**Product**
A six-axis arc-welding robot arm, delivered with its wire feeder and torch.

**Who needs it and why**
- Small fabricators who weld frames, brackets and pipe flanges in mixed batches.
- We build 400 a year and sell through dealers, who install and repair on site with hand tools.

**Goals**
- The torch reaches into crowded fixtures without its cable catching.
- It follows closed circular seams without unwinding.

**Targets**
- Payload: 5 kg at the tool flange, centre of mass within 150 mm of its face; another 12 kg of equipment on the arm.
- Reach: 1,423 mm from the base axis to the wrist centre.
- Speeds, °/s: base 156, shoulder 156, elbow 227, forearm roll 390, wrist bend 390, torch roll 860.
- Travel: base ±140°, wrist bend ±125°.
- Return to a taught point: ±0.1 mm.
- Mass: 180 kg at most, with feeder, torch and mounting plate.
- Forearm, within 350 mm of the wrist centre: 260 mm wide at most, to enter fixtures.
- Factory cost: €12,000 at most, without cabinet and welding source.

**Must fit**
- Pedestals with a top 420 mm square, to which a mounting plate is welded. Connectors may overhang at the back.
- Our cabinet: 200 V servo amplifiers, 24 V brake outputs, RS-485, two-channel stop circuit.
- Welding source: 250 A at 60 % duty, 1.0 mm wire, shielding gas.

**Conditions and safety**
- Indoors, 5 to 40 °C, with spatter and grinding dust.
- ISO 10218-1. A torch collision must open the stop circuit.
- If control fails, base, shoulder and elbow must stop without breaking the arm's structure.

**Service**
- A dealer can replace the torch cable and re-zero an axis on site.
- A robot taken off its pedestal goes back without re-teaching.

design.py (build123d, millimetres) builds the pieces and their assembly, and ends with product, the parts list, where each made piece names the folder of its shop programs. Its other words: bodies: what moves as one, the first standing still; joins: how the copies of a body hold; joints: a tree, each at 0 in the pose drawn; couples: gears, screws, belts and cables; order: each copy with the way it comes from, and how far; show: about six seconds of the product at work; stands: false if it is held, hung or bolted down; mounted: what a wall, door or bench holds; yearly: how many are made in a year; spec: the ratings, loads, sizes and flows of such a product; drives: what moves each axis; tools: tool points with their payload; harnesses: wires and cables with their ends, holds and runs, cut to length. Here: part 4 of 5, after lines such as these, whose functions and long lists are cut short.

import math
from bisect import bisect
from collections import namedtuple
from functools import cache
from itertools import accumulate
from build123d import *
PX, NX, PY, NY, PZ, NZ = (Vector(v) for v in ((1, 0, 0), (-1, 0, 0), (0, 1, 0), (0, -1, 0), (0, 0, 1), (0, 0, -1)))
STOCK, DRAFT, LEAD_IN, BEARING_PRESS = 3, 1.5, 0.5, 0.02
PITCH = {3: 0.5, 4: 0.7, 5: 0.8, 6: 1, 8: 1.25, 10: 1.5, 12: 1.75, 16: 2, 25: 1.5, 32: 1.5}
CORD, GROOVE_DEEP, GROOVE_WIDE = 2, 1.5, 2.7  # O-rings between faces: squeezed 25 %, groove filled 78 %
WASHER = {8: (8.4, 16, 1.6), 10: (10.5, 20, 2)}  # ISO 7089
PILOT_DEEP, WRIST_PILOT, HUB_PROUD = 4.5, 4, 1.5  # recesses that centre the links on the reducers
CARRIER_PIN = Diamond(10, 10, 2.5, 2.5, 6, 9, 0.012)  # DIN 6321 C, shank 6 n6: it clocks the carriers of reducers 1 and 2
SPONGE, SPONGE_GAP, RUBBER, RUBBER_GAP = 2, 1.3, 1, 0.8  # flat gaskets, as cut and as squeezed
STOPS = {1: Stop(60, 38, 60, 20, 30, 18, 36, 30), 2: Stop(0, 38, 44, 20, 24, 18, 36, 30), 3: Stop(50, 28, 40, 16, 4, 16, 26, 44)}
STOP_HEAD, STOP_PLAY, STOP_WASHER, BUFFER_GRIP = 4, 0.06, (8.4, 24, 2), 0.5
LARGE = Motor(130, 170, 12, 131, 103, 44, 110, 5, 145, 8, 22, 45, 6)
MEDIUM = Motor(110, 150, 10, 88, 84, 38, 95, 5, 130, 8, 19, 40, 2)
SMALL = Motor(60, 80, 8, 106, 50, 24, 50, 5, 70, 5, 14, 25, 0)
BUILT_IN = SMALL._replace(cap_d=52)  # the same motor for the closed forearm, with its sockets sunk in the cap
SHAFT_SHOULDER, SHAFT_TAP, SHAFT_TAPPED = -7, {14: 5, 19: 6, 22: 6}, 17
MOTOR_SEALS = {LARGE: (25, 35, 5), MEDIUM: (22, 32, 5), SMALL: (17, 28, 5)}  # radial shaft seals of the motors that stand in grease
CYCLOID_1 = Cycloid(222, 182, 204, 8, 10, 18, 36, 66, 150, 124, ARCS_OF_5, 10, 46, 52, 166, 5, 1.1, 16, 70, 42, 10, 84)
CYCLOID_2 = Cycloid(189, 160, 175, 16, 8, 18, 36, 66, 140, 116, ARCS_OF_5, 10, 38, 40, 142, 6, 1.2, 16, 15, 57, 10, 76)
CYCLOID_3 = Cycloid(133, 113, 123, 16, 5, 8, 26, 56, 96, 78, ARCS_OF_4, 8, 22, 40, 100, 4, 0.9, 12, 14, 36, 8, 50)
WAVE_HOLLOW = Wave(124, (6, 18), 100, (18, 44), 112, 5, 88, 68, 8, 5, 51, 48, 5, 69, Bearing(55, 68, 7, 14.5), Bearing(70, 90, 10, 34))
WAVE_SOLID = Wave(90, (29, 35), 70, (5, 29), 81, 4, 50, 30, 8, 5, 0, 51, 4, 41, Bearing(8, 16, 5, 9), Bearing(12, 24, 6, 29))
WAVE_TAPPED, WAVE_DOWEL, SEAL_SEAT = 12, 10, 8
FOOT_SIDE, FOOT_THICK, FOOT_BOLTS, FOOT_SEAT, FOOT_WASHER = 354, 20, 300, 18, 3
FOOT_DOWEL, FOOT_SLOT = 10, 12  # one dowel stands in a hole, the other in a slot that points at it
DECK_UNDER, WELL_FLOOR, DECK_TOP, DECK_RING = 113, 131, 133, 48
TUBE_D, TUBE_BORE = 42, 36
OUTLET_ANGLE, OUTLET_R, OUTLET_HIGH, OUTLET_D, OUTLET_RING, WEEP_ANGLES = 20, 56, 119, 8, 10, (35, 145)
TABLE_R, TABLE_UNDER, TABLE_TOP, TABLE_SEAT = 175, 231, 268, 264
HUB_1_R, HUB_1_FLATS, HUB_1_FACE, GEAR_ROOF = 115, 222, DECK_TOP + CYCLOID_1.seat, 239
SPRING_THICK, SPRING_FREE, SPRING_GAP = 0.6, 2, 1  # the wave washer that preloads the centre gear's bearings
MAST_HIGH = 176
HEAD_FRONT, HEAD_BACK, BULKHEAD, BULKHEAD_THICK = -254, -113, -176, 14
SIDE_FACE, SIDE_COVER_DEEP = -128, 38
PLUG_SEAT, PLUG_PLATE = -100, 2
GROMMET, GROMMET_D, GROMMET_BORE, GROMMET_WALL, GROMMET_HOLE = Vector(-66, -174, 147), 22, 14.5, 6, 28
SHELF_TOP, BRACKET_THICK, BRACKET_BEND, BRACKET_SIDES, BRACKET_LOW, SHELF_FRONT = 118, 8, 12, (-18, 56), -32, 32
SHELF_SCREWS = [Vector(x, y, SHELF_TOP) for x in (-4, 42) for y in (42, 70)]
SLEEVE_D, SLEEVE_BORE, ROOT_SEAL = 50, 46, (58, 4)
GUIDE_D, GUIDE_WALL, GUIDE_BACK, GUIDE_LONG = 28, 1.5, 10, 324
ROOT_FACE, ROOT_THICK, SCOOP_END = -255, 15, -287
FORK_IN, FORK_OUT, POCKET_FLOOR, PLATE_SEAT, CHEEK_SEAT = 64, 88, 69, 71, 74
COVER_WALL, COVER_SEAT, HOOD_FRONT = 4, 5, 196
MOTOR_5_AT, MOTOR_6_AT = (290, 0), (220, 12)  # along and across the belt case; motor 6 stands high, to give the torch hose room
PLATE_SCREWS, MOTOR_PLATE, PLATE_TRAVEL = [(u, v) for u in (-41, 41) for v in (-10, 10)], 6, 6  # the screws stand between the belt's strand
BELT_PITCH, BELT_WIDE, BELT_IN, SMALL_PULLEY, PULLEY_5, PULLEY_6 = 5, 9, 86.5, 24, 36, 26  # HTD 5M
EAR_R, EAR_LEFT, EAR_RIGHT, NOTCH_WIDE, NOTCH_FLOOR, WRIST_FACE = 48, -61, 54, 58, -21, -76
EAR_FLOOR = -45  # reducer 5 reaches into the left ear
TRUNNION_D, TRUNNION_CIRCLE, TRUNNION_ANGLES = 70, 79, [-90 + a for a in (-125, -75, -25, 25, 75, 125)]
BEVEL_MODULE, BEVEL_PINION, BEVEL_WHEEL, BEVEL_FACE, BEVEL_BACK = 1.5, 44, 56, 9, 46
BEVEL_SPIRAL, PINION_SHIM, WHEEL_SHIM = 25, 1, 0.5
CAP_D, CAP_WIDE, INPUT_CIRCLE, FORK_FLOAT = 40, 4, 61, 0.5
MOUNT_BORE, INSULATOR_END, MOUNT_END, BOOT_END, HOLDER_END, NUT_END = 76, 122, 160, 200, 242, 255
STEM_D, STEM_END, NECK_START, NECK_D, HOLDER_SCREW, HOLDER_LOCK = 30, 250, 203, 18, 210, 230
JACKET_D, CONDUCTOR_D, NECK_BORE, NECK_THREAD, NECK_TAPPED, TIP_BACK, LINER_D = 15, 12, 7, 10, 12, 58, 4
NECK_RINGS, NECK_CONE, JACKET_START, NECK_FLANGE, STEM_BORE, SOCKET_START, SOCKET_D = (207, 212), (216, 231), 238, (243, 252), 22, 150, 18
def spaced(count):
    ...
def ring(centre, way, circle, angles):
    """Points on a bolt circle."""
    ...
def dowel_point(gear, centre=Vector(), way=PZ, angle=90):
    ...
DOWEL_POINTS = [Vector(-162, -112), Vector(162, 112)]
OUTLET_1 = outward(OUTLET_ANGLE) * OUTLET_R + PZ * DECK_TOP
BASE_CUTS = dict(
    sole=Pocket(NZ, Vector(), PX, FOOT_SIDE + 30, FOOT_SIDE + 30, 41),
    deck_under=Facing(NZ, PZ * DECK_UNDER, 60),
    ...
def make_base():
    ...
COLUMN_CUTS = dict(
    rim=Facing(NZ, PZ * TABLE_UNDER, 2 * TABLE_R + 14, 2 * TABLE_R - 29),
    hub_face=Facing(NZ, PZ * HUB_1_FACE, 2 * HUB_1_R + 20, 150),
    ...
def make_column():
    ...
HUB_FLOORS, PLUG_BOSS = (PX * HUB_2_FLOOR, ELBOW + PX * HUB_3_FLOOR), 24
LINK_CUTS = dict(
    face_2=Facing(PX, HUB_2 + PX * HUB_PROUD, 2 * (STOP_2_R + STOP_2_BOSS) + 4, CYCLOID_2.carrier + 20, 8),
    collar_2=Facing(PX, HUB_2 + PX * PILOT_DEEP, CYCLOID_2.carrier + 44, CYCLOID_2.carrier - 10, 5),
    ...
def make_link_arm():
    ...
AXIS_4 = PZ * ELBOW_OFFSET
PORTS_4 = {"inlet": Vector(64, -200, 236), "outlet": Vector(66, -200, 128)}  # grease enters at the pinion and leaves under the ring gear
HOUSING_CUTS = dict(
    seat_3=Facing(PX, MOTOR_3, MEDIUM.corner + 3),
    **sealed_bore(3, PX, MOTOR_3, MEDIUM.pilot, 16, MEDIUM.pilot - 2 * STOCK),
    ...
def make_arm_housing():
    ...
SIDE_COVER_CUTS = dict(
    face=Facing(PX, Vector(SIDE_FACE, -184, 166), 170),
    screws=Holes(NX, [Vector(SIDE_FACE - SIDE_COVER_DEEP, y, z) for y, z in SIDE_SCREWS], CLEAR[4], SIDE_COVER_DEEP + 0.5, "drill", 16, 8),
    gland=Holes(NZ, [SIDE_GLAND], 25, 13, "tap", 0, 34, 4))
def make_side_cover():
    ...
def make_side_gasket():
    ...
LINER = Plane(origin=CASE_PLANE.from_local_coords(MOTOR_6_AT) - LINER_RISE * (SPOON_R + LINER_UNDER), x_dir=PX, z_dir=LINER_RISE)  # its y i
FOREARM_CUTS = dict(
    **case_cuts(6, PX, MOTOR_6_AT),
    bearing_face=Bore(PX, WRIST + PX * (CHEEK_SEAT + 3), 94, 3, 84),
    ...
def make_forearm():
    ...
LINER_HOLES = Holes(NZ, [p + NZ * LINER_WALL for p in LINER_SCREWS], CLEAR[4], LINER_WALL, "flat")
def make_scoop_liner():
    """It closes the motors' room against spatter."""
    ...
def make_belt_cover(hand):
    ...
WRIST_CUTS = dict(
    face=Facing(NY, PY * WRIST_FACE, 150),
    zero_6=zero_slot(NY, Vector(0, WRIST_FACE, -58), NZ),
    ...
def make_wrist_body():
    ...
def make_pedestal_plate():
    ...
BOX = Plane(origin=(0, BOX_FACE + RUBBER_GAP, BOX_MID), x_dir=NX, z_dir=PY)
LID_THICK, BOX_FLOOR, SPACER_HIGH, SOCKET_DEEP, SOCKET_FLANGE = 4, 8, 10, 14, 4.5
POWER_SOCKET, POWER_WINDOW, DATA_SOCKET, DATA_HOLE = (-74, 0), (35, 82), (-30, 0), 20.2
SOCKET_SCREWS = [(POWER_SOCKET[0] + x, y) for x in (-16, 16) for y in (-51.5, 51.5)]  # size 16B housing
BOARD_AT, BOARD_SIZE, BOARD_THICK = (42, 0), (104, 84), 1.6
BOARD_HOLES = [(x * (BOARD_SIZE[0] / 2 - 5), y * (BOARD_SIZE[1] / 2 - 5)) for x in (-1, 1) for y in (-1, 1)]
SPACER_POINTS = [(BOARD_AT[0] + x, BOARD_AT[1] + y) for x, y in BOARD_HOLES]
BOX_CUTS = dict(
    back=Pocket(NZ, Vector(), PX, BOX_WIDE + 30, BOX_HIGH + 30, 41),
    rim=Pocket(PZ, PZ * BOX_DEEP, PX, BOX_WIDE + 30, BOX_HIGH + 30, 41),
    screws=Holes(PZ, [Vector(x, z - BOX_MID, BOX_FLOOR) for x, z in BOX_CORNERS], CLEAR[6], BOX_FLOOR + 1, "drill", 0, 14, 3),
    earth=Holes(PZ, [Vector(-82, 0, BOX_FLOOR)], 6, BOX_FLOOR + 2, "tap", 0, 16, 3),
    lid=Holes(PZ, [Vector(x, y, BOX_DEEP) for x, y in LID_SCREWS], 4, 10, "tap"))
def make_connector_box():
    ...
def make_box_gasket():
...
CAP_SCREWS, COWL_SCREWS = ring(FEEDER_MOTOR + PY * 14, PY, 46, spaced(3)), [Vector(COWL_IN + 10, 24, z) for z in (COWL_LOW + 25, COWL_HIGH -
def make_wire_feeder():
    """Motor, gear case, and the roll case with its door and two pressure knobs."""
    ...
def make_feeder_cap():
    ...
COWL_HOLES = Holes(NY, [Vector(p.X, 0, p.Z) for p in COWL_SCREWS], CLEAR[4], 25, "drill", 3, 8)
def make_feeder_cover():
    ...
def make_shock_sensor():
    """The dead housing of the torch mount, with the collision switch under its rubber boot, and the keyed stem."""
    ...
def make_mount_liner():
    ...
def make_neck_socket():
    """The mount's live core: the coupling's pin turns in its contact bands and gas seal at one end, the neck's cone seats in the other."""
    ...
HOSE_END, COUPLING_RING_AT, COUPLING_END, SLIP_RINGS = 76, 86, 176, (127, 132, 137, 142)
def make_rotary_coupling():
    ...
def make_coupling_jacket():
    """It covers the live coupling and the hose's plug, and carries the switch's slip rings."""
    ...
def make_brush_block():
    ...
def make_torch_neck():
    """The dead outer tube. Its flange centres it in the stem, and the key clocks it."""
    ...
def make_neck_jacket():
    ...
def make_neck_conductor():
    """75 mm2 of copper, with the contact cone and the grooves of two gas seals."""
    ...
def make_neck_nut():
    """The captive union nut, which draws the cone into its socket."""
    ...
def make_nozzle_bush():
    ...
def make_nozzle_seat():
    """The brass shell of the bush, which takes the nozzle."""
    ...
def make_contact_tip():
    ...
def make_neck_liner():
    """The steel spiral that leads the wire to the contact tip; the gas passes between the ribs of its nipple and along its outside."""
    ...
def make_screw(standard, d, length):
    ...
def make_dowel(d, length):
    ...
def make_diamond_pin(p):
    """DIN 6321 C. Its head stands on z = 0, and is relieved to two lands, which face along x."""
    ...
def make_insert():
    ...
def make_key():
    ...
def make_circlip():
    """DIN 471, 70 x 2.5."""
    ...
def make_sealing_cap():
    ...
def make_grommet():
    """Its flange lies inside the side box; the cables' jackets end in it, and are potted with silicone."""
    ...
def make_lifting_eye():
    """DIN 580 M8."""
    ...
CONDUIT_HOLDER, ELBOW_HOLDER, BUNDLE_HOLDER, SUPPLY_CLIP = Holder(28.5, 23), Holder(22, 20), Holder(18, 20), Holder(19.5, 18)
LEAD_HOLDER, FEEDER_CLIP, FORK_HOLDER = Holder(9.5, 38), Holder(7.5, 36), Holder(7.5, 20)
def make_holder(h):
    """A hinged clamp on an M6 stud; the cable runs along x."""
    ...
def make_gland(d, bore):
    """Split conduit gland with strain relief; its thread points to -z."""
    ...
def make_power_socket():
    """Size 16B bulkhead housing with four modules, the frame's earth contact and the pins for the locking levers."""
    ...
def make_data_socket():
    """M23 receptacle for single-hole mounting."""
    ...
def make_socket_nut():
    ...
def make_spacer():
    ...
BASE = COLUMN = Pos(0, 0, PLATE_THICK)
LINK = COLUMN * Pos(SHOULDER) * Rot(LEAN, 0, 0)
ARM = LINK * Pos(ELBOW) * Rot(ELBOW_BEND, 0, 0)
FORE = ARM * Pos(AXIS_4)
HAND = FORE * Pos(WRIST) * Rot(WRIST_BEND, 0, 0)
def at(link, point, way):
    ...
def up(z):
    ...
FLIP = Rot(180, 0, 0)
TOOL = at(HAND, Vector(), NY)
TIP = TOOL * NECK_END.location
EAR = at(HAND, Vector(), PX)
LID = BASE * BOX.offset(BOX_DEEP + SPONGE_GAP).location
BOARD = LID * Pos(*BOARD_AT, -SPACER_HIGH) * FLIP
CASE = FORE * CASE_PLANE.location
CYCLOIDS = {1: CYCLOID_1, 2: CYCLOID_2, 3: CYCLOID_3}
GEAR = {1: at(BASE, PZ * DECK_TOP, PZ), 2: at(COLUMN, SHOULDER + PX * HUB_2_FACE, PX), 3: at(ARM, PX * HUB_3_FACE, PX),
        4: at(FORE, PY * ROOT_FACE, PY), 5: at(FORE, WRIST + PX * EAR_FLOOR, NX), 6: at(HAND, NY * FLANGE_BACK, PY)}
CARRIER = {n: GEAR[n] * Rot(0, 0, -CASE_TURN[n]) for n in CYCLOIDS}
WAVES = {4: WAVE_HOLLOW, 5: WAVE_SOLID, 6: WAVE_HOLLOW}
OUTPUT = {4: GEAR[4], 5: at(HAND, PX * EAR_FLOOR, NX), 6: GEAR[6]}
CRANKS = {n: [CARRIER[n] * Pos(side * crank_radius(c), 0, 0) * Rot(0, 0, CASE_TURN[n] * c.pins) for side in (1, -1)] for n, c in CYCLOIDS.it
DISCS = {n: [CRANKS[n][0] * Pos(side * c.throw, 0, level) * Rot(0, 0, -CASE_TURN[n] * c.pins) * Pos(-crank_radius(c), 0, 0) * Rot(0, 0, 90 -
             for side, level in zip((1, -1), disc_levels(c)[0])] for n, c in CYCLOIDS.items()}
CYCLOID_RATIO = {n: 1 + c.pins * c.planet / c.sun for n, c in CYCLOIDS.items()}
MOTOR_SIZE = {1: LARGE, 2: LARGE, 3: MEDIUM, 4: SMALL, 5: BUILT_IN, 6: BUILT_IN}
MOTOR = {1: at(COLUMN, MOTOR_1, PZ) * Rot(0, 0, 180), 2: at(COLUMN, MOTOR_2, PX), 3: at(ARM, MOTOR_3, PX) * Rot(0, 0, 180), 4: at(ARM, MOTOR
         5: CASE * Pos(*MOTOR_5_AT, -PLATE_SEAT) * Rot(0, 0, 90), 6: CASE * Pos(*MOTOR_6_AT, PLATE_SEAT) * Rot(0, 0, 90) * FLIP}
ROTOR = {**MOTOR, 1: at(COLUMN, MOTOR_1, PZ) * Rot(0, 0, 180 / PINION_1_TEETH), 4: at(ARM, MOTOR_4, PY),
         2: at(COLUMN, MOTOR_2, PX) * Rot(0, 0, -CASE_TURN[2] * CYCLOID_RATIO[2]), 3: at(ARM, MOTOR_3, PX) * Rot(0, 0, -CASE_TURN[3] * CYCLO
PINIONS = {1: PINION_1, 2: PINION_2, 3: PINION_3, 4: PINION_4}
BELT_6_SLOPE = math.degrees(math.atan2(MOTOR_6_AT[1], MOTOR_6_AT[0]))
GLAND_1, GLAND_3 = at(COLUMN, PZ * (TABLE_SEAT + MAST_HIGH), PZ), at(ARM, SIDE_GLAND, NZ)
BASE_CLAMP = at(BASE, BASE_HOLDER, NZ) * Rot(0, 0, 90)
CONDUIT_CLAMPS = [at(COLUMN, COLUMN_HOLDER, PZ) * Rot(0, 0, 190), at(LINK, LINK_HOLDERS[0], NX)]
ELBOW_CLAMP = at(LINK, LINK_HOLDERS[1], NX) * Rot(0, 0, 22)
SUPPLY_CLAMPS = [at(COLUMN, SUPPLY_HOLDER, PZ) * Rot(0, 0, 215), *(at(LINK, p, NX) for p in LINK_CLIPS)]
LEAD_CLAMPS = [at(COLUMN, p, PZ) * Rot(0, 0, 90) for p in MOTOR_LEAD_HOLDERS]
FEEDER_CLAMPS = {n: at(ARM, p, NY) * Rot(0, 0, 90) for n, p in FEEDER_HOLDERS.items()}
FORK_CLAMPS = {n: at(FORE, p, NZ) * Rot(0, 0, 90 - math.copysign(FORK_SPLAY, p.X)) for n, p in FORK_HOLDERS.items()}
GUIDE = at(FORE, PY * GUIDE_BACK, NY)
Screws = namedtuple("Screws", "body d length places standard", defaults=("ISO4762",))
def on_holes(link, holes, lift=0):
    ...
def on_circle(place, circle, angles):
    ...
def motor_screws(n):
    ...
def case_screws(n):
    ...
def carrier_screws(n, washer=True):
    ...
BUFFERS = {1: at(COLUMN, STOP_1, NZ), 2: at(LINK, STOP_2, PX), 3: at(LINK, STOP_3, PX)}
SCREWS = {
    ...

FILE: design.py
    "Earth screw": Screws("base", 6, 8, on_holes(BASE * BOX.location, BOX_CUTS["earth"], 1.7)),
    "Lid screw": Screws("base", 4, 12, on_holes(BASE * BOX.location, BOX_CUTS["lid"], LID_THICK + SPONGE_GAP)),
    "Socket screw": Screws("base", 4, 8, [LID * Pos(x, y, LID_THICK + SOCKET_FLANGE) for x, y in SOCKET_SCREWS]),
    "Board screw": Screws("base", 3, 6, [BOARD * Pos(x, y, BOARD_THICK) for x, y in BOARD_HOLES]),
    "Case screw A1": Screws("column", 10, 35, case_screws(1)),
    "Case screw A2": Screws("column", 8, 35, case_screws(2)),
    "Motor screw A1": Screws("column", 8, 25, motor_screws(1)),
    "Motor screw A2": Screws("column", 8, 25, motor_screws(2)),
    "Grease plug A1": Screws("column", 10, 10, on_holes(COLUMN, COLUMN_CUTS["plugs_1"]), "ISO4026"),
    "Grease plug A2": Screws("column", 10, 10, on_holes(COLUMN, COLUMN_CUTS["plugs_2"]), "ISO4026"),
    **{f"Buffer screw A{n}": Screws("link arm" if n > 1 else "column", 8, 12, [BUFFERS[n] * up(stop_end(s) + STOP_WASHER[2])], "ISO7380") for n, s in STOPS.items()},
    "Stop screw A1": Screws("column", 5, 12, on_holes(COLUMN, COLUMN_CUTS["pin_screws_1"], STOP_HEAD)),
    "Stop screw A2": Screws("link arm", 8, 20, on_holes(LINK, LINK_CUTS["pin_screw_2"]), "ISO7380"),
    "Stop screw A3": Screws("link arm", 5, 12, on_holes(LINK, LINK_CUTS["pin_screws_3"], STOP_HEAD), "ISO7380"),
    "Link plug": Screws("link arm", 6, 8, [at(LINK, floor + NX * STOCK, NX) for floor in HUB_FLOORS], "ISO4026"),
    "Shoulder screw": Screws("link arm", 10, 40, carrier_screws(2)),
    "Elbow screw": Screws("link arm", 8, 35, carrier_screws(3)),
    "Case screw A3": Screws("arm", 5, 30, case_screws(3)),
    "Motor screw A3": Screws("arm", 8, 25, motor_screws(3)),
    "Grease plug A3": Screws("arm", 10, 10, on_holes(ARM, HOUSING_CUTS["plugs"]), "ISO4026"),
    "Grease plug A4": Screws("arm", 10, 10, [at(ARM, port, PX) for port in PORTS_4.values()], "ISO4026"),
    "Case screw A4": Screws("arm", 5, 20, on_holes(ARM, HOUSING_CUTS["case_4"], 12)),
    "Motor screw A4": Screws("arm", 5, 16, motor_screws(4)),
    "Side cover screw": Screws("arm", 4, 30, on_holes(ARM, SIDE_COVER_CUTS["screws"])),
    "Plug plate screw": Screws("arm", 5, 10, on_holes(ARM, HOUSING_CUTS["plug_plate"], PLUG_PLATE)),
    "Bracket screw": Screws("arm", 8, 20, on_holes(ARM, HOUSING_CUTS["feeder"], BRACKET_THICK)),
    "Feeder screw": Screws("arm", 6, 16, [at(ARM, p - PZ * BRACKET_THICK, NZ) for p in SHELF_SCREWS]),
    "Feeder cap screw": Screws("arm", 3, 16, [at(ARM, p + NY * 10, NY) for p in CAP_SCREWS]),
    "Feeder cover screw": Screws("arm", 4, 30, on_holes(ARM, COWL_HOLES)),
    "Root screw": Screws("forearm", 5, 25, on_circle(GEAR[4] * up(-ROOT_THICK) * FLIP, WAVE_HOLLOW.out_circle, spaced(8))),
    "Case screw A5": Screws("forearm", 4, 16, on_holes(FORE, FOREARM_CUTS["case"], 6)),
    "Motor screw A5": Screws("forearm", 5, 14, motor_screws(5)),
    "Motor screw A6": Screws("forearm", 5, 14, motor_screws(6)),
    "Plate screw A5": Screws("forearm", 4, 12, on_holes(FORE, FOREARM_CUTS["plate_5"], MOTOR_PLATE)),
    "Plate screw A6": Screws("forearm", 4, 12, on_holes(FORE, FOREARM_CUTS["plate_6"], MOTOR_PLATE)),
    "Cover screw A5": Screws("forearm", 4, 14, on_holes(FORE, FOREARM_CUTS["cover_5"], COVER_SEAT)),
    "Cover screw A6": Screws("forearm", 4, 14, on_holes(FORE, FOREARM_CUTS["cover_6"], COVER_SEAT)),
    "Liner screw": Screws("forearm", 4, 12, on_holes(FORE * LINER.location, LINER_HOLES), "ISO7380"),
    "Ear screw": Screws("wrist", 5, 25, on_circle(EAR * up(-NOTCH_WIDE / 2), WAVE_SOLID.out_circle, spaced(WAVE_SOLID.out_count))),
    "Oil plug": Screws("wrist", 6, 8, on_holes(HAND, WRIST_CUTS["oil_plugs"], -3), "ISO4026"),
    "Trunnion screw": Screws("wrist", 4, 12, on_holes(EAR, TRUNNION_HOLES)),
    "Case screw A6": Screws("wrist", 5, 20, on_holes(HAND, WRIST_CUTS["case"], 12)),
    "Flange screw": Screws("torch", 5, 16, on_holes(TOOL, FLANGE_CUTS["screws"])),
    "Insulator screw": Screws("torch", 4, 16, on_holes(TOOL, INSULATOR_CUTS["screws"])),
    "Mount screw": Screws("torch", 4, 12, [TOOL * on.location for on in MOUNT_SEATS], "ISO7380"),
    "Holder screw": Screws("torch", 5, 8, [at(TOOL, Vector(STEM_D / 2 + 7, 0, HOLDER_SCREW), PX)], "ISO4026"),
    "Holder lock screw": Screws("torch", 3, 6, [at(TOOL, Vector(STEM_D / 2 + 6, 0, HOLDER_LOCK), PX)], "ISO4026"),
    "Ring gear screw": Screws("input 4", 3, 16, on_holes(GEAR[4] * up(WAVE_HOLLOW.input_end), RING_HOLES)),
    "Bevel wheel screw": Screws("input 6", 3, 16, on_circle(TOOL * up(BEVEL_BACK - 10) * FLIP, INPUT_CIRCLE, spaced(6))),
    **{f"Pinion screw A{n}": Screws(f"rotor {n}", SHAFT_TAP[p.shaft], p.bolt, [ROTOR[n] * up(bolt_seat(p)) * FLIP], "ISO7380" if n == 4 else "ISO4762") for n, p in PINIONS.items()},
    **{name: Screws(body, 3, 6, [at(place, Vector(0, shaft / 2 + 6, PULLEY_SCREW), PY)], "ISO4026") for name, body, place, shaft in (
        ("Pulley screw A5", "rotor 5", ROTOR[5] * FLIP * up(-PLATE_SEAT), 14), ("Pulley screw A6", "rotor 6", ROTOR[6] * FLIP * up(-PLATE_SEAT), 14),
        ("Wheel screw A5", "input 5", GEAR[5] * up(EAR_FLOOR), 12), ("Wheel screw A6", "bevel shaft", EAR, 12))}}


def screws(name):
    row = SCREWS[name]
    return [place * make_screw(row.standard, row.d, row.length) for place in row.places]


def each(places, piece):
    return [place * piece for place in places]


def motors(m, places=MOTOR):
    return [places[n] for n, size in MOTOR_SIZE.items() if size is m]


def motor_bearings(m):
    return each([place * up(z) for place in motors(m) for z in motor_bearing_seats(m)], make_bearing(m.shaft, 2 * m.shaft, 8))


def motor_seals(m):
    bore, d, wide = MOTOR_SEALS[m]
    return each([place * FLIP for place in motors(m)], make_lip_seal(bore - 0.6, d, wide))


def main_bearings(n):
    c = CYCLOIDS[n]
    return each([GEAR[n] * up(z) for z in (13, back_plate(c))], make_bearing(c.carrier - 6, c.spigot - 8, 9))


def input_bearing(place, b):
    return place * up(b.at) * make_bearing(b.bore, b.d, b.wide)


def output_dowels(*axes):
    gears, faces = {**CYCLOIDS, **WAVES}, {**CARRIER, **OUTPUT}
    d = gears[axes[0]].dowel
    long = 2 * d + 4 if axes[0] in CYCLOIDS else WAVE_DOWEL
    return each([faces[n] * Pos(dowel_point(gears[n])) * up(-long / 2) for n in axes], make_dowel(d, long))


def buffers(*axes):
    s = STOPS[axes[0]]
    return each([BUFFERS[n] for n in axes], make_ring(s.tip - BUFFER_GRIP, s.buffer, s.long, s.free))


def buffer_washers(*axes):
    return each([BUFFERS[n] * up(stop_end(STOPS[n])) for n in axes], make_ring(*STOP_WASHER))


def squeezed(place, thick, gap):
    """Where a gasket lies in the gap under a face."""
    return place * up(-(thick + gap) / 2)


def output_seal(n):
    return GEAR[n] * up(PILOT_DEEP + 1.2) * make_lip_seal(CYCLOIDS[n].carrier - 0.8, CYCLOIDS[n].spigot - 8, 7)


def case_o_ring(n):
    return GEAR[n] * up(CYCLOIDS[n].seat + 3.35) * make_o_ring(CYCLOIDS[n].spigot - 3.2, CORD)


def motor_o_ring(n):
    return MOTOR[n] * up(-GROOVE_DEEP / 2) * make_o_ring(MOTOR_SIZE[n].pilot, CORD)


if __name__ == "__main__":
    assembly = Compound(children=[
        BASE * make_pedestal_plate(),  # Pedestal plate-1
        *each([BASE * Pos(p) * up(-14) for p in DOWEL_POINTS], make_dowel(FOOT_DOWEL, 30)),  # Base dowel
        BASE * make_base(),  # Base-1
        *each(on_holes(BASE, BASE_CUTS["foot_bolts"]), make_ring(17, 30, FOOT_WASHER)),  # Foot washer
        *each([*carrier_screws(1, False), *carrier_screws(2, False)], make_ring(*WASHER[10])),  # Carrier washer
        *each(carrier_screws(3, False), make_ring(*WASHER[8])),  # Elbow washer
        *each([CARRIER[n] * Pos(dowel_point(CYCLOIDS[n])) for n in (1, 2)], make_diamond_pin(CARRIER_PIN)),  # Carrier dowel
        *output_dowels(3),  # Elbow dowel
        *output_dowels(4, 6),  # Output dowel
        *output_dowels(5),  # Ear dowel
        BASE * up(DECK_TOP - GROOVE_DEEP / 2) * make_o_ring(DECK_RING, CORD),  # Deck O-ring-1
        BASE * Pos(OUTLET_1) * up(-GROOVE_DEEP / 2) * make_o_ring(OUTLET_RING, CORD),  # Outlet O-ring-1
        BASE * make_cable_tube(),  # Cable tube-1
        BASE_CLAMP * make_holder(BUNDLE_HOLDER),  # Bundle holder-1
        BASE * BOX.location * make_connector_box(),  # Connector box-1
        SCREWS["Earth screw"].places[0] * make_ring(6.4, 11, 0.7, -1.7),  # Earth lock washer-1
        squeezed(BASE * BOX.location, RUBBER, RUBBER_GAP) * make_box_gasket(),  # Box gasket-1
        squeezed(LID, SPONGE, SPONGE_GAP) * make_lid_gasket(),  # Lid gasket-1
        LID * make_connector_plate(),  # Connector plate-1
        LID * Pos(*POWER_SOCKET, LID_THICK) * make_power_socket(),  # Motor socket-1
        LID * Pos(*DATA_SOCKET, LID_THICK) * make_data_socket(),  # Data socket-1
        LID * Pos(*DATA_SOCKET, -4) * make_socket_nut(),  # Data socket nut-1
        *each([LID * Pos(x, y, 0) * FLIP for x, y in SPACER_POINTS], make_spacer()),  # Board spacer
        BOARD * make_resolver_board(),  # Resolver board-1
        COLUMN * make_column(),  # Column-1
        *each(on_holes(COLUMN, COLUMN_CUTS["eyes"]), make_lifting_eye()),  # Lifting eye
        COLUMN * make_centre_gear(),  # Centre gear-1
        COLUMN * make_centre_wheel(),  # Centre wheel-1
        *each([COLUMN * up(GEAR_ROOF), BASE * up(BACK_1 - 7)], make_bearing(50, 65, 7)),  # Centre bearing
        COLUMN * up(GEAR_ROOF + 7) * make_wave_spring(),  # Wave washer-1
        COLUMN * up(TABLE_SEAT) * make_cable_mast(),  # Cable mast-1
        COLUMN * up(GEAR_ROOF + 15) * FLIP * make_lip_seal(TUBE_D - 0.8, 55, 7),  # Tube seal-1
        GLAND_1 * make_gland(32, BUNDLE_HOLDER.bore),  # Column gland-1
        BUFFERS[1] * make_stop_pin(STOPS[1]),  # Stop pin A1-1
        BUFFERS[2] * make_stop_pin(STOPS[2]),  # Stop pin A2-1
        BUFFERS[3] * make_stop_pin(STOPS[3]),  # Stop pin A3-1
        *buffers(1, 2),  # Buffer
        *buffers(3),  # Elbow buffer
        *buffer_washers(1, 2),  # Buffer washer
        *buffer_washers(3),  # Elbow buffer washer
        *each(CONDUIT_CLAMPS, make_holder(CONDUIT_HOLDER)),  # Conduit holder
        ELBOW_CLAMP * make_holder(ELBOW_HOLDER),  # Elbow holder-1
        *each(SUPPLY_CLAMPS, make_holder(SUPPLY_CLIP)),  # Supply holder
        *each(LEAD_CLAMPS, make_holder(LEAD_HOLDER)),  # Lead holder
        *each(FEEDER_CLAMPS.values(), make_holder(FEEDER_CLIP)),  # Feeder holder
        *each(FORK_CLAMPS.values(), make_holder(FORK_HOLDER)),  # Fork holder
        GUIDE * make_guide_tube(),  # Guide tube-1
        GUIDE * up(GUIDE_LONG) * make_guide_mouth(),  # Guide mouth-1
        FORE * LINER.location * make_scoop_liner(),  # Scoop liner-1
        at(ARM, FEEDER_OUTLET, PY) * make_guide_bush(),  # Guide bush-1
        LINK * make_link_arm(),  # Link arm-1
        ARM * make_arm_housing(),  # Arm housing-1
        ARM * make_side_cover(),  # Side cover-1

        ARM * Plane.YZ.offset(PLUG_SEAT - PLUG_PLATE).location * make_plug_plate(),  # Plug plate-1
        squeezed(ARM * Plane.YZ.offset(SIDE_FACE + SPONGE_GAP).location, SPONGE, SPONGE_GAP) * make_side_gasket(),  # Side gasket-1
        at(ARM, GROMMET, NX) * make_grommet(),  # Bulkhead grommet-1
        GLAND_3 * make_gland(25, ELBOW_HOLDER.bore),  # Side gland-1
        at(ARM, AXIS_4 + PY * BULKHEAD, PY) * make_arm_sleeve(),  # Arm sleeve-1
        GEAR[4] * up(WAVE_HOLLOW.input_end) * make_ring_gear(),  # Ring gear-1
        ARM * make_feeder_bracket(),  # Feeder bracket-1
        ARM * make_wire_feeder(),  # Wire feeder-1
        ARM * make_feeder_cap(),  # Feeder cap-1
        ARM * make_feeder_cover(),  # Feeder cover-1
        FORE * make_forearm(),  # Forearm-1
        *each([GEAR[n] * up(SEAL_SEAT - ROOT_SEAL[1]) for n in (4, 6)], make_lip_seal(SLEEVE_D - 0.8, *ROOT_SEAL)),  # Root seal
        CASE * up(-FORK_OUT) * FLIP * make_belt_cover(-1),  # Belt cover A5-1
        CASE * up(FORK_OUT) * make_belt_cover(1),  # Belt cover A6-1
        *each([MOTOR[n] * FLIP * Rot(0, 0, 90) for n in (5, 6)], make_motor_plate()),  # Motor plate
        *each([ROTOR[n] * FLIP * up(-PLATE_SEAT) for n in (5, 6)], make_pulley(SMALL_PULLEY, 14, TRUNNION_END, flanged=True)),  # Motor pulley
        GEAR[5] * up(EAR_FLOOR) * make_pulley(PULLEY_5, 12, 80.3),  # Pulley A5-1
        EAR * make_pulley(PULLEY_6, 12, TRUNNION_END),  # Pulley A6-1
        CASE * FLIP * make_belt(PULLEY_5, MOTOR_5_AT[0]),  # Belt A5-1
        CASE * Rot(0, 0, BELT_6_SLOPE) * make_belt(PULLEY_6, math.hypot(*MOTOR_6_AT)),  # Belt A6-1
        HAND * make_wrist_body(),  # Wrist body-1
        at(HAND, PY * NOTCH_FLOOR, PY) * make_wrist_sleeve(),  # Wrist sleeve-1
        EAR * up(NOTCH_WIDE / 2) * make_sealing_cap(),  # Sealing cap-1
        EAR * make_trunnion(),  # Trunnion-1
        EAR * up(FORK_IN) * make_ring(TRUNNION_D, 78, 10),  # Fork bearing inner-1
        EAR * up(FORK_IN) * make_bearing(78.1, 90, 10),  # Fork bearing outer-1
        EAR * up(CLIP_AT) * make_circlip(),  # Circlip-1
        *each([EAR * up(z) for z in (BEVEL_BACK + 1, TRUNNION_END - 8)], make_ring(12, 17.1, 8)),  # Shaft bearing inner
        *each([EAR * up(z) for z in (BEVEL_BACK + 1, TRUNNION_END - 8)], make_ring(17.6, 28, 8)),  # Shaft bearing outer
        EAR * make_bevel_shaft(),  # Bevel shaft-1
        *each([EAR * up(start) for start, _ in SHAFT_KEYS], make_key()),  # Shaft key
        EAR * up(SHAFT_SEAL) * FLIP * make_lip_seal(11.4, 24, 7),  # Shaft seal-1
        EAR * make_bevel_gear(BEVEL_PINION, BEVEL_WHEEL, 12, 0, 1, BEVEL_BACK),  # Bevel pinion-1
        EAR * make_ring(12.1, 17, PINION_SHIM, BEVEL_BACK),  # Pinion shim-1
        TOOL * make_bevel_gear(BEVEL_WHEEL, BEVEL_PINION, 54, 0.5, -1, BEVEL_BACK - WHEEL_SHIM),  # Bevel wheel-1
        TOOL * up(BEVEL_BACK - WHEEL_SHIM) * make_wheel_shim(),  # Wheel shim-1
        TOOL * make_tool_flange(),  # Tool flange-1
        TOOL * Pos(FLANGE_CUTS["dowel"].points[0]) * up(-6) * make_dowel(4, 12),  # Tool dowel-1
        *each([place for taps in INSULATOR_TAPS for place in on_holes(TOOL, taps)], make_insert()),  # Insulator insert
        TOOL * make_insulator(),  # Insulator-1
        TOOL * make_mount_sleeve(),  # Mount sleeve-1
        TOOL * make_shock_sensor(),  # Shock sensor-1
        TOOL * make_rotary_coupling(),  # Rotary coupling-1
        TOOL * make_coupling_jacket(),  # Coupling jacket-1
        *each([TOOL * up(z) for z in SLIP_RINGS], make_ring(26, 28, 3)),  # Slip ring
        TOOL * make_brush_block(),  # Brush block-1
        TOOL * make_mount_liner(),  # Mount liner-1
        TOOL * make_neck_socket(),  # Neck socket-1
        TOOL * up(COUPLING_RING_AT) * make_o_ring(40, 3.5),  # Coupling ring-1
        TOOL * make_torch_holder(),  # Torch holder-1
        TOOL * make_torch_neck(),  # Torch neck-1
        TOOL * make_neck_jacket(),  # Neck jacket-1
        TOOL * make_neck_conductor(),  # Neck conductor-1
        TOOL * make_neck_nut(),  # Neck nut-1
        *each([TOOL * up(z) for z in NECK_RINGS], make_o_ring(9.5, 1.5)),  # Neck O-ring
        TOOL * make_neck_liner(),  # Neck liner-1
        TIP * make_neck_collar(),  # Neck collar-1
        TIP * make_tip_holder(),  # Tip holder-1
        TIP * make_contact_tip(),  # Contact tip-1
        TIP * make_nozzle_bush(),  # Nozzle bush-1
        TIP * make_nozzle_seat(),  # Nozzle seat-1
        TIP * make_gas_nozzle(),  # Gas nozzle-1
        *each(motors(LARGE), make_motor_housing(LARGE)),  # Large motor housing
        *each(motors(LARGE), make_motor_stator(LARGE)),  # Large motor stator
        *each(motors(LARGE, ROTOR), make_motor_rotor(LARGE)),  # Large motor rotor
        *each(motors(LARGE), make_motor_brake(LARGE)),  # Large motor brake
        *each(motors(LARGE), make_motor_resolver(LARGE)),  # Large motor resolver
        *motor_bearings(LARGE),  # Large motor bearing
        *motor_seals(LARGE),  # Large motor seal
        *each(motors(MEDIUM), make_motor_housing(MEDIUM)),  # Medium motor housing
        *each(motors(MEDIUM), make_motor_stator(MEDIUM)),  # Medium motor stator
        *each(motors(MEDIUM, ROTOR), make_motor_rotor(MEDIUM)),  # Medium motor rotor
        *each(motors(MEDIUM), make_motor_brake(MEDIUM)),  # Medium motor brake
        *each(motors(MEDIUM), make_motor_resolver(MEDIUM)),  # Medium motor resolver
        *motor_bearings(MEDIUM),  # Medium motor bearing
        *motor_seals(MEDIUM),  # Medium motor seal
        *each(motors(SMALL), make_motor_housing(SMALL)),  # Small motor housing
        *each(motors(SMALL), make_motor_stator(SMALL)),  # Small motor stator
        *each(motors(SMALL, ROTOR), make_motor_rotor(SMALL)),  # Small motor rotor
        *each(motors(SMALL), make_motor_brake(SMALL)),  # Small motor brake
        *each(motors(SMALL), make_motor_resolver(SMALL)),  # Small motor resolver
        *motor_bearings(SMALL),  # Small motor bearing
        *motor_seals(SMALL),  # Small motor seal
        *each(motors(BUILT_IN), make_motor_housing(BUILT_IN)),  # Wrist motor housing
        *each(motors(BUILT_IN), make_motor_stator(BUILT_IN)),  # Wrist motor stator
        *each(motors(BUILT_IN, ROTOR), make_motor_rotor(BUILT_IN)),  # Wrist motor rotor
        *each(motors(BUILT_IN), make_motor_brake(BUILT_IN)),  # Wrist motor brake
        *each(motors(BUILT_IN), make_motor_resolver(BUILT_IN)),  # Wrist motor resolver
        *motor_bearings(BUILT_IN),  # Wrist motor bearing
        motor_o_ring(1),  # Motor O-ring A1-1
        motor_o_ring(2),  # Motor O-ring A2-1
        motor_o_ring(3),  # Motor O-ring A3-1
        motor_o_ring(4),  # Motor O-ring A4-1
        ROTOR[1] * make_pinion(PINION_1),  # Pinion A1-1
        ROTOR[2] * make_pinion(PINION_2),  # Pinion A2-1
        ROTOR[3] * make_pinion(PINION_3),  # Pinion A3-1
        ROTOR[4] * make_pinion(PINION_4),  # Pinion A4-1
        ROTOR[1] * make_ring(*PINION_1.washer, bolt_seat(PINION_1)),  # Pinion washer A1-1
        ROTOR[4] * make_ring(*PINION_4.washer, bolt_seat(PINION_4)),  # Pinion washer A4-1
        GEAR[1] * make_cycloid_case(CYCLOID_1),  # Reducer case A1-1
        CARRIER[1] * make_cycloid_carrier(CYCLOID_1),  # Reducer carrier A1-1
        *each(CRANKS[1], make_cycloid_crank(CYCLOID_1)),  # Reducer crank A1
        *each(DISCS[1], make_cycloid_disc(CYCLOID_1)),  # Cycloid disc A1
        *main_bearings(1),  # Main bearing A1
        output_seal(1),  # Output seal A1-1
        case_o_ring(1),  # O-ring A1-1
        GEAR[2] * make_cycloid_case(CYCLOID_2),  # Reducer case A2-1
        CARRIER[2] * make_cycloid_carrier(CYCLOID_2),  # Reducer carrier A2-1
        *each(CRANKS[2], make_cycloid_crank(CYCLOID_2)),  # Reducer crank A2
        *each(DISCS[2], make_cycloid_disc(CYCLOID_2)),  # Cycloid disc A2
        *main_bearings(2),  # Main bearing A2
        output_seal(2),  # Output seal A2-1
        case_o_ring(2),  # O-ring A2-1
        GEAR[3] * make_cycloid_case(CYCLOID_3),  # Reducer case A3-1
        CARRIER[3] * make_cycloid_carrier(CYCLOID_3),  # Reducer carrier A3-1
        *each(CRANKS[3], make_cycloid_crank(CYCLOID_3)),  # Reducer crank A3
        *each(DISCS[3], make_cycloid_disc(CYCLOID_3)),  # Cycloid disc A3
        *main_bearings(3),  # Main bearing A3
        output_seal(3),  # Output seal A3-1
        case_o_ring(3),  # O-ring A3-1
        GEAR[4] * make_wave_case(WAVE_HOLLOW),  # Circular spline A4-1
        GEAR[4] * make_wave_rollers(WAVE_HOLLOW),  # Crossed rollers A4-1
        GEAR[4] * make_flexspline(WAVE_HOLLOW),  # Flexspline A4-1
        GEAR[4] * make_wave_generator(WAVE_HOLLOW),  # Wave generator A4-1
        input_bearing(OUTPUT[4], WAVE_HOLLOW.front),  # Pilot bearing A4-1
        input_bearing(GEAR[4], WAVE_HOLLOW.back),  # Input bearing A4-1
        GEAR[5] * make_wave_case(WAVE_SOLID),  # Circular spline A5-1
        GEAR[5] * make_wave_rollers(WAVE_SOLID),  # Crossed rollers A5-1
        OUTPUT[5] * make_flexspline(WAVE_SOLID),  # Flexspline A5-1
        GEAR[5] * make_wave_generator(WAVE_SOLID),  # Wave generator A5-1
        input_bearing(OUTPUT[5], WAVE_SOLID.front),  # Pilot bearing A5-1
        input_bearing(GEAR[5], WAVE_SOLID.back),  # Input bearing A5-1
        GEAR[6] * make_wave_case(WAVE_HOLLOW),  # Circular spline A6-1
        GEAR[6] * make_wave_rollers(WAVE_HOLLOW),  # Crossed rollers A6-1
        GEAR[6] * make_flexspline(WAVE_HOLLOW),  # Flexspline A6-1
        GEAR[6] * make_wave_generator(WAVE_HOLLOW),  # Wave generator A6-1
        input_bearing(OUTPUT[6], WAVE_HOLLOW.front),  # Pilot bearing A6-1
        input_bearing(GEAR[6], WAVE_HOLLOW.back),  # Input bearing A6-1
        *screws("Foot bolt"),  # Foot bolt
        *screws("Deck screw"),  # Deck screw
        *screws("Box screw"),  # Box screw
        *screws("Earth screw"),  # Earth screw
        *screws("Lid screw"),  # Lid screw
        *screws("Socket screw"),  # Socket screw
        *screws("Board screw"),  # Board screw
        *screws("Case screw A1"),  # Case screw A1
        *screws("Case screw A2"),  # Case screw A2
        *screws("Motor screw A1"),  # Motor screw A1
        *screws("Motor screw A2"),  # Motor screw A2
        *screws("Grease plug A1"),  # Grease plug A1
        *screws("Grease plug A2"),  # Grease plug A2
        *screws("Buffer screw A1"),  # Buffer screw A1
        *screws("Buffer screw A2"),  # Buffer screw A2
        *screws("Buffer screw A3"),  # Buffer screw A3
        *screws("Stop screw A1"),  # Stop screw A1
        *screws("Stop screw A2"),  # Stop screw A2
        *screws("Stop screw A3"),  # Stop screw A3
        *screws("Deck plug"),  # Deck plug
        *screws("Drain plug A1"),  # Drain plug A1
        *screws("Grease plug A4"),  # Grease plug A4
        *screws("Holder lock screw"),  # Holder lock screw
        *screws("Link plug"),  # Link plug
        *screws("Shoulder screw"),  # Shoulder screw
        *screws("Elbow screw"),  # Elbow screw
        *screws("Case screw A3"),  # Case screw A3
        *screws("Motor screw A3"),  # Motor screw A3
        *screws("Grease plug A3"),  # Grease plug A3
        *screws("Case screw A4"),  # Case screw A4
        *screws("Motor screw A4"),  # Motor screw A4
        *screws("Side cover screw"),  # Side cover screw
        *screws("Plug plate screw"),  # Plug plate screw
        *screws("Bracket screw"),  # Bracket screw
        *screws("Feeder screw"),  # Feeder screw
        *screws("Feeder cap screw"),  # Feeder cap screw
        *screws("Feeder cover screw"),  # Feeder cover screw
        *screws("Root screw"),  # Root screw
        *screws("Case screw A5"),  # Case screw A5
        *screws("Motor screw A5"),  # Motor screw A5
        *screws("Motor screw A6"),  # Motor screw A6
        *screws("Plate screw A5"),  # Plate screw A5
        *screws("Plate screw A6"),  # Plate screw A6
        *screws("Cover screw A5"),  # Cover screw A5
        *screws("Cover screw A6"),  # Cover screw A6
        *screws("Liner screw"),  # Liner screw
        *screws("Ear screw"),  # Ear screw
        *screws("Trunnion screw"),  # Trunnion screw
        *screws("Case screw A6"),  # Case screw A6
        *screws("Flange screw"),  # Flange screw
        *screws("Insulator screw"),  # Insulator screw
        *screws("Mount screw"),  # Mount screw
        *screws("Holder screw"),  # Holder screw
        *screws("Oil plug"),  # Oil plug
        *screws("Ring gear screw"),  # Ring gear screw
        *screws("Bevel wheel screw"),  # Bevel wheel screw
        *screws("Pinion screw A1"),  # Pinion screw A1
        *screws("Pinion screw A2"),  # Pinion screw A2
        *screws("Pinion screw A3"),  # Pinion screw A3
        *screws("Pinion screw A4"),  # Pinion screw A4
        *screws("Pulley screw A5"),  # Pulley screw A5
        *screws("Pulley screw A6"),  # Pulley screw A6
        *screws("Wheel screw A5"),  # Wheel screw A5
        *screws("Wheel screw A6"),  # Wheel screw A6
    ])


# ================================================================ pieces
ORANGE, GREY, BLACK = "#dd8340 paint", "#4b4d53 paint", "#20232b paint"
CASTING = "aluminium A356"  # column, link arm and arm housing are heat treated to T6 before milling
GEAR_STEEL = "case-hardening steel 16MnCr5"
SIZE_NAME = {LARGE: "Large", MEDIUM: "Medium", SMALL: "Small", BUILT_IN: "Wrist"}


def thread(male, d, start, end, pitch=None):
    return {"male": male, "d": d, "pitch": pitch or PITCH[d], "from": list(start), "to": list(end)}


def tapped(points, d, depth, way=PZ):
    return [thread(False, d, p, p + way * depth) for p in points]


def bought(name, grams, finish="steel", material="steel", **more):
    return {"bought": name, "grams": grams, "finish": finish, "material": material, **more}


MADE = {
    "Pedestal plate": ("mild steel S235", "#3d4a40 paint"), "Base": (CASTING, GREY), "Cable tube": ("steel C45", "steel"), "Connector box": (CASTING, GREY),
    "Connector plate": ("mild steel S235", "zinc steel"), "Resolver board": ("FR4", "green"), "Column": (CASTING, ORANGE), "Centre gear": (GEAR_STEEL, "steel"),
    **{f"Pinion A{n}": (GEAR_STEEL, "steel") for n in PINIONS}, "Link arm": (CASTING, ORANGE), "Arm housing": (CASTING, ORANGE), "Side cover": (CASTING, GREY),
    "Arm sleeve": ("aluminium 6061-T6", "black anodised"), "Ring gear": (GEAR_STEEL, "steel"), "Feeder bracket": ("mild steel S235", BLACK), "Forearm": (CASTING, ORANGE),
    "Belt cover A5": (CASTING, GREY), "Motor plate": ("mild steel S235", "zinc steel"), "Wrist body": (CASTING, ORANGE), "Wrist sleeve": ("aluminium 6061-T6", "black anodised"),
    "Trunnion": ("aluminium 7075-T6", ORANGE), "Bevel shaft": ("alloy steel 42CrMo4", "steel"), "Tool flange": ("steel C45", "nickel"),
    "Insulator": ("phenolic laminate", "#d9d4c0 plastic"), "Mount sleeve": ("aluminium 6061-T6", "aluminium"), "Torch holder": ("acetal (POM)", "white plastic"),
    "Cable mast": ("aluminium 6061-T6", "black anodised"), "Neck collar": ("PTFE", "black plastic"), "Tip holder": ("brass C360", "brass"), "Gas nozzle": ("copper", "nickel"),
    "Wheel shim": ("stainless steel 304", "steel"), "Belt cover A6": (CASTING, GREY), "Centre wheel": (GEAR_STEEL, "steel"), "Plug plate": ("mild steel S235", "zinc steel"),
    **{f"Stop pin A{n}": ("structural steel S355", "zinc steel") for n in STOPS}, "Guide tube": ("aluminium 6061-T6", "black anodised"),
    "Guide bush": ("acetal (POM)", "black plastic"), "Guide mouth": ("acetal (POM)", "black plastic"), "Box gasket": ("rubber NBR", "black rubber"),
    "Lid gasket": ("foam", "black rubber"), "Side gasket": ("foam", "black rubber"), "Scoop liner": ("PBT-GF30", "black plastic")}  # the foam is closed-cell EPDM sponge
PIECES = {name: {"folder": name.lower().replace(" ", "_"), "material": material, "finish": finish} for name, (material, finish) in MADE.items()}
PIECES["Cable mast"]["threads"] = [thread(True, 32, PZ * -10, PZ * -3), thread(False, 32, PZ * MAST_HIGH, PZ * (MAST_HIGH - 11))]
PIECES["Tip holder"]["threads"] = [thread(True, NECK_THREAD, PZ * -10, Vector(), 1), thread(True, 12, PZ * 20, PZ * 8, 1), thread(False, 6, PZ * 66, PZ * 54)]
PIECES["Gas nozzle"]["threads"] = [thread(False, 16, PZ * 24, PZ * 44, 1)]
# A1 to A3 are filled with semi-fluid lithium grease NLGI 00, the spur room of A4 with its strain wave gear's grease; each is pumped in until it comes clean out of the outlet.
# Before the plugs go in, a fifth of each room's filling is drawn off again: that air takes up the grease's expansion. The bevel room's oil leaves as much.
# Screws in metal get thread locker, plugs thread sealant, and the faces of reducers and trunnion liquid gasket; none of these is a piece
PIECES.update({name: {"bought": f"{s.standard} M{s.d}x{s.length}", "finish": ORANGE if name in ("Ear screw", "Buffer screw A3") else "blackened steel"} for name, s in SCREWS.items()})
for m, rating, weights in ((LARGE, "130 mm, 1.2 kW, 5.7 N m, 9 A, 4500 rpm at most, IP65, shaft seal", (2500, 2400, 1650, 1300, 180, 55)),
                           (MEDIUM, "110 mm, 0.75 kW, 2.6 N m, 4.2 A, 4500 rpm at most, IP65, shaft seal", (1600, 1250, 800, 650, 140, 45)),
                           (SMALL, "60 mm, 400 W, 1.27 N m, 2.6 A, 6000 rpm at most, IP65, shaft seal", (540, 480, 380, 190, 40, 25)),
                           (BUILT_IN, "60 mm, 400 W, 1.27 N m, 2.6 A, 6000 rpm at most, Micro-Fit sockets", (540, 480, 380, 190, 40, 25))):
    unit = f"AC servo motor 200 V, {rating}, with 24 V brake and resolver"
    for part, grams, finish in zip(("housing", "stator", "rotor", "brake", "resolver", "bearing"), weights, (BLACK, "copper", "steel", "blackened steel", "copper", "steel")):
        PIECES[f"{SIZE_NAME[m]} motor {part}"] = bought(unit, grams, finish, "aluminium" if part == "housing" else "steel")
    if m in MOTOR_SEALS:
        PIECES[f"{SIZE_NAME[m]} motor seal"] = bought(unit, 5, "black rubber", "rubber FKM")
    PIECES[f"{SIZE_NAME[m]} motor rotor"]["threads"] = tapped([NZ * m.shaft_long], SHAFT_TAP[m.shaft], SHAFT_TAPPED)
for n, rating, weights in ((1, "hollow, size 50C, 490 N m", (4300, 6300, 230, 1000, 520, 35)), (2, "size 80N, 784 N m", (2500, 4200, 280, 720, 280, 25)),
                           (3, "size 25N, 245 N m", (1120, 1750, 110, 230, 130, 12))):
    c, unit = CYCLOIDS[n], f"two-stage cycloidal reducer, {rating}, {CYCLOID_RATIO[n]:.1f}:1"
    for part, grams in zip(("Reducer case", "Reducer carrier", "Reducer crank", "Cycloid disc", "Main bearing"), weights):
        PIECES[f"{part} A{n}"] = bought(unit, grams, ORANGE if (part, n) == ("Reducer case", 3) else "steel")
    PIECES[f"Output seal A{n}"] = bought(unit, weights[-1], "black rubber", "rubber FKM")
    PIECES[f"Reducer carrier A{n}"]["threads"] = tapped(ring(Vector(), PZ, c.out_circle, c.out_angles), c.out_screw, 18)
    PIECES[f"O-ring A{n}"] = {"bought": f"ORING {c.spigot - 3.2:g}x{CORD}", "material": "rubber NBR"}
PIECES.update({f"Motor O-ring A{n}": {"bought": f"ORING {MOTOR_SIZE[n].pilot}x{CORD}", "material": "rubber NBR"} for n in PINIONS})
WAVE_RATIO = {4: 50, 5: 50, 6: 30}
for n, rating, weights in ((4, "hollow, size 32, 76 N m", (880, 70, 560, 400, 50, 135)), (5, "size 20, high torque, 33 N m, 73 N m peak", (600, 20, 200, 140, 4, 11)),
                           (6, "hollow, size 32, 54 N m", (880, 70, 560, 400, 50, 135))):
    w = WAVES[n]
    for part, grams in zip(("Circular spline", "Crossed rollers", "Flexspline", "Wave generator", "Pilot bearing", "Input bearing"), weights):
        PIECES[f"{part} A{n}"] = bought(f"sealed strain wave reducer with crossed roller bearing and input shaft on two ball bearings, {rating}, {WAVE_RATIO[n]}:1", grams)
    PIECES[f"Flexspline A{n}"]["threads"] = tapped(ring(Vector(), PZ, w.out_circle, spaced(w.out_count)), w.out_screw, WAVE_TAPPED)
    if w.bore:
        PIECES[f"Wave generator A{n}"]["threads"] = tapped(ring(PZ * w.input_end, PZ, INPUT_CIRCLE, spaced(6)), 3, -9)
STUD = [thread(True, 6, Vector(), PZ * -8)]
FEEDER = "robot wire feeder, four rolls, 42 V 100 W with encoder"
SENSOR = "insulated torch mount with two-channel collision switch, rotary coupling for 350 A and gas, and four signal slip rings"
NECK = "robot torch neck, gas cooled, 350 A, insulated, with key, contact cone and union nut"
BUSH = "nozzle insulator, glass-bonded mica for 500 C in a brass shell"
PIECES.update({
    "Base dowel": {"bought": "ISO2338 10x30"}, "Tool dowel": {"bought": "ISO2338 4x12"}, "Foot washer": {"bought": "ISO7089 M16"},
    "Deck O-ring": {"bought": f"ORING {DECK_RING}x{CORD}", "material": "rubber NBR"}, "Coupling ring": {"bought": "ORING 40x3.5", "material": "silicone"},
    "Shaft bearing inner": {"bought": "BEARING 6001"}, "Shaft bearing outer": {"bought": "BEARING 6001"},
    "Fork bearing inner": bought("ball bearing 6814-2RS, 70 x 90 x 10", 55), "Fork bearing outer": bought("ball bearing 6814-2RS, 70 x 90 x 10", 80),
    "Centre bearing": bought("ball bearing 6810, 50 x 65 x 7", 52),
    "Tube seal": bought("radial shaft seal 42 x 55 x 7", 12, "black rubber", "rubber FKM"),
    "Root seal": bought("radial shaft seal 50 x 58 x 4", 5, "black rubber", "rubber FKM"),
    "Sealing cap": bought(f"rubber-coated sealing cap {CAP_D} x {CAP_WIDE}", 9, ORANGE, "rubber NBR"),
    "Bulkhead grommet": bought(f"split sealing grommet for a {GROMMET_D} hole, bore {GROMMET_BORE}", 3, "black rubber", "rubber NBR"),
    "Outlet O-ring": {"bought": f"ORING {OUTLET_RING}x{CORD}", "material": "rubber NBR"},
    "Earth lock washer": bought("serrated lock washer DIN 6798 A 6.4", 0.4, "zinc steel", "spring steel"),
    "Circlip": bought("circlip DIN 471 70 x 2.5", 20, "blackened steel", "spring steel", flexible=True),
    "Shaft key": bought("parallel key DIN 6885 A 4 x 4 x 10", 1),
    **{name: bought(f"polyurethane buffer ring, 95 Shore A, {s.buffer} x {s.tip - BUFFER_GRIP} x {s.long}", grams, "#d9a066 plastic", "TPU")
       for name, s, grams in (("Buffer", STOPS[1], 28), ("Elbow buffer", STOPS[3], 17))},
    "Buffer washer": bought("washer ISO 7093 8.4 x 24 x 2", 6), "Elbow buffer washer": bought("washer ISO 7093 8.4 x 24 x 2", 6, ORANGE),
    "Carrier washer": {"bought": "ISO7089 M10"}, "Elbow washer": {"bought": "ISO7089 M8"},
    # The pilot centres the carrier, and this pin only clocks it: it is pressed in with its lands square to the radius.
    "Carrier dowel": bought("diamond locating pin DIN 6321 C, head 10 g6 x 10, shank 6 n6 x 9, hardened and ground", 6),
    "Elbow dowel": {"bought": "ISO2338 8x20"}, "Output dowel": {"bought": "ISO2338 5x10"}, "Ear dowel": {"bought": "ISO2338 4x10"},
    "Pinion washer A1": bought("shaft end washer 6.4 x 28 x 3", 14), "Pinion washer A4": bought("shaft end washer 5.3 x 20 x 2", 5),
    "Wave washer": bought(f"wave spring washer 57 x 64.5 x {SPRING_THICK}, four waves, {SPRING_FREE} high when free", 3, "blackened steel", "spring steel", flexible=True),
    "Pinion shim": bought("shim washer 12 x 17, picked from 0.8 to 1.2", 1),
    "Shaft seal": bought("radial shaft seal 12 x 24 x 7", 4, "black rubber", "rubber FKM"),
    "Insulator insert": bought("threaded insert M4 in M6 x 8", 1, "zinc steel", threads=[thread(male, d, PZ * -0.5, PZ * -8.5) for male, d in ((True, 6), (False, 4))]),
    "Lifting eye": bought("lifting eye bolt DIN 580 M8", 55, "zinc steel", threads=[thread(True, 8, Vector(), PZ * -13)]),
    **{name: bought(f"hinged cable clamp {h.bore} on a steel M6 stud", 14, "black plastic", "PA6", threads=STUD)
       for name, h in (("Bundle holder", BUNDLE_HOLDER), ("Conduit holder", CONDUIT_HOLDER), ("Elbow holder", ELBOW_HOLDER),
                       ("Supply holder", SUPPLY_CLIP), ("Lead holder", LEAD_HOLDER), ("Feeder holder", FEEDER_CLIP), ("Fork holder", FORK_HOLDER))},
    **{name: bought(f"split cable gland M{d} x 1.5 with conduit socket", d, "black plastic", "PA6", threads=[thread(True, d, Vector(), PZ * -8)])
       for name, d in (("Column gland", 32), ("Side gland", 25))},
    "Motor socket": bought("heavy-duty modular bulkhead connector with flange gasket, IP65, size 16B: 9 pins 40 A and 12 pins 10 A at 830 V, 15 pins 10 A at 160 V", 290, "aluminium", "aluminium"),
    "Data socket": bought("M23 panel receptacle, 9 pins, IP67, with seal and nut", 55, "nickel", "brass", threads=[thread(True, 20, Vector(), PZ * -SOCKET_DEEP, 1.5)]),
    "Data socket nut": bought("lock nut M20 x 1.5", 6, "nickel", "brass", threads=[thread(False, 20, Vector(), PZ * 4, 1.5)]),
    "Board spacer": bought("hexagon spacer M3 x 10, male and female", 2, "brass", "brass",
                           threads=[thread(True, 3, Vector(), PZ * -LID_THICK), thread(False, 3, PZ * SPACER_HIGH, PZ * 3)]),
    "Wire feeder": bought(FEEDER, 4300, BLACK, "aluminium", threads=[*tapped(SHELF_SCREWS, 6, 14), *tapped(FEEDER_HOLDERS.values(), 6, 11, PY), *tapped(CAP_SCREWS, 3, 10, PY), *tapped(COWL_SCREWS, 4, 12, PY)]),
    "Feeder cap": bought(FEEDER, 90, "#d5d8d8 paint", "aluminium"), "Feeder cover": bought(FEEDER, 180, "#e8a262 paint", "aluminium"),

    "Shock sensor": bought(SENSOR, 560, "#474b55 plastic", "aluminium",
                           threads=[*(thread(False, 4, on.offset(-4).origin, on.offset(-15).origin) for on in MOUNT_SEATS[8:]), thread(True, STEM_D, PZ * STEM_END, PZ * (HOLDER_END - 2), 1)]),
    "Rotary coupling": bought(SENSOR, 140, "brass", "brass"), "Neck socket": bought(SENSOR, 110, "brass", "brass"), "Slip ring": bought(SENSOR, 2, "brass", "brass"),
    **{name: bought(SENSOR, grams, "black plastic", "PPS-GF40") for name, grams in (("Coupling jacket", 80), ("Mount liner", 25), ("Brush block", 2))},
    "Torch neck": bought(NECK, 105, "stainless steel", "stainless steel 304"), "Neck jacket": bought(NECK, 26, "white plastic", "PTFE"),
    "Neck conductor": bought(NECK, 157, "copper", "copper", threads=[thread(False, NECK_THREAD, NECK_END.offset(2).origin, NECK_END.offset(-NECK_TAPPED).origin, 1)]),
    "Neck O-ring": {"bought": "ORING 9.5x1.5", "material": "rubber FKM"},
    "Neck nut": bought(NECK, 42, "nickel", "brass", threads=[thread(False, STEM_D, PZ * (HOLDER_END + 0.5), PZ * NECK_FLANGE[1], 1)]),
    "Nozzle bush": bought(BUSH, 9, "#3a3632 plastic", "ceramic", threads=[thread(False, 12, PZ * 7, PZ * 21, 1)]),
    "Nozzle seat": bought(BUSH, 23, "brass", "brass", threads=[thread(True, 16, PZ * 36, PZ * 24, 1)]),
    "Neck liner": bought("spiral wire liner 4 x 1.5 with nipple, cut to length", 20, "steel", "spring steel", flexible=True),
    "Contact tip": bought("contact tip M6 for 1.0 wire", 13, "copper", "copper", threads=[thread(True, 6, PZ * 66, PZ * 58)]),
    "Motor pulley": bought("timing pulley HTD 24-5M-09, bore 14 with keyway", 35, "aluminium", "aluminium", threads=tapped([Vector(0, 13, PULLEY_SCREW)], 3, 6, NY)),
    "Pulley A5": bought("timing pulley HTD 36-5M-09, bore 12 with keyway", 78, "aluminium", "aluminium", threads=tapped([Vector(0, 13, PULLEY_SCREW)], 3, 7, NY)),
    "Pulley A6": bought("timing pulley HTD 26-5M-09, bore 12 with keyway", 42, "aluminium", "aluminium", threads=tapped([Vector(0, 13, PULLEY_SCREW)], 3, 7, NY)),
    "Belt A5": bought("toothed belt HTD 730-5M-09", 26, "black rubber", "rubber CR"), "Belt A6": bought("toothed belt HTD 565-5M-09", 20, "black rubber", "rubber CR"),
    "Bevel pinion": bought("hardened and ground spiral bevel gear, module 1.5, 44 teeth, bore 12 with keyway", 227),
    "Bevel wheel": bought("hardened and ground spiral bevel gear, module 1.5, 56 teeth, bore 54", 300)})


# ================================================================ bodies and joints
def copies(name, *numbers):
    return [f"{name}-{k}" for k in numbers or range(1, len(SCREWS[name].places) + 1 if name in SCREWS else 2)]


def firsts(*names):
    return [f"{name}-1" for name in names]


def motor_parts(n, *parts):
    m = MOTOR_SIZE[n]
    k = sum(MOTOR_SIZE[other] is m for other in range(1, n + 1))
    seal = ["seal"] if m in MOTOR_SEALS else []
    return [copy for part in parts or ("housing", "stator", "brake", "resolver", "bearing", *seal)
            for copy in copies(f"{SIZE_NAME[m]} motor {part}", *((2 * k - 1, 2 * k) if part == "bearing" else (k,)))]


def case_parts(n):
    if n in CYCLOIDS:
        return [*firsts(f"Reducer case A{n}", f"Output seal A{n}"), *copies(f"Main bearing A{n}", 1, 2)]
    return firsts(f"Circular spline A{n}", f"Crossed rollers A{n}", f"Input bearing A{n}")
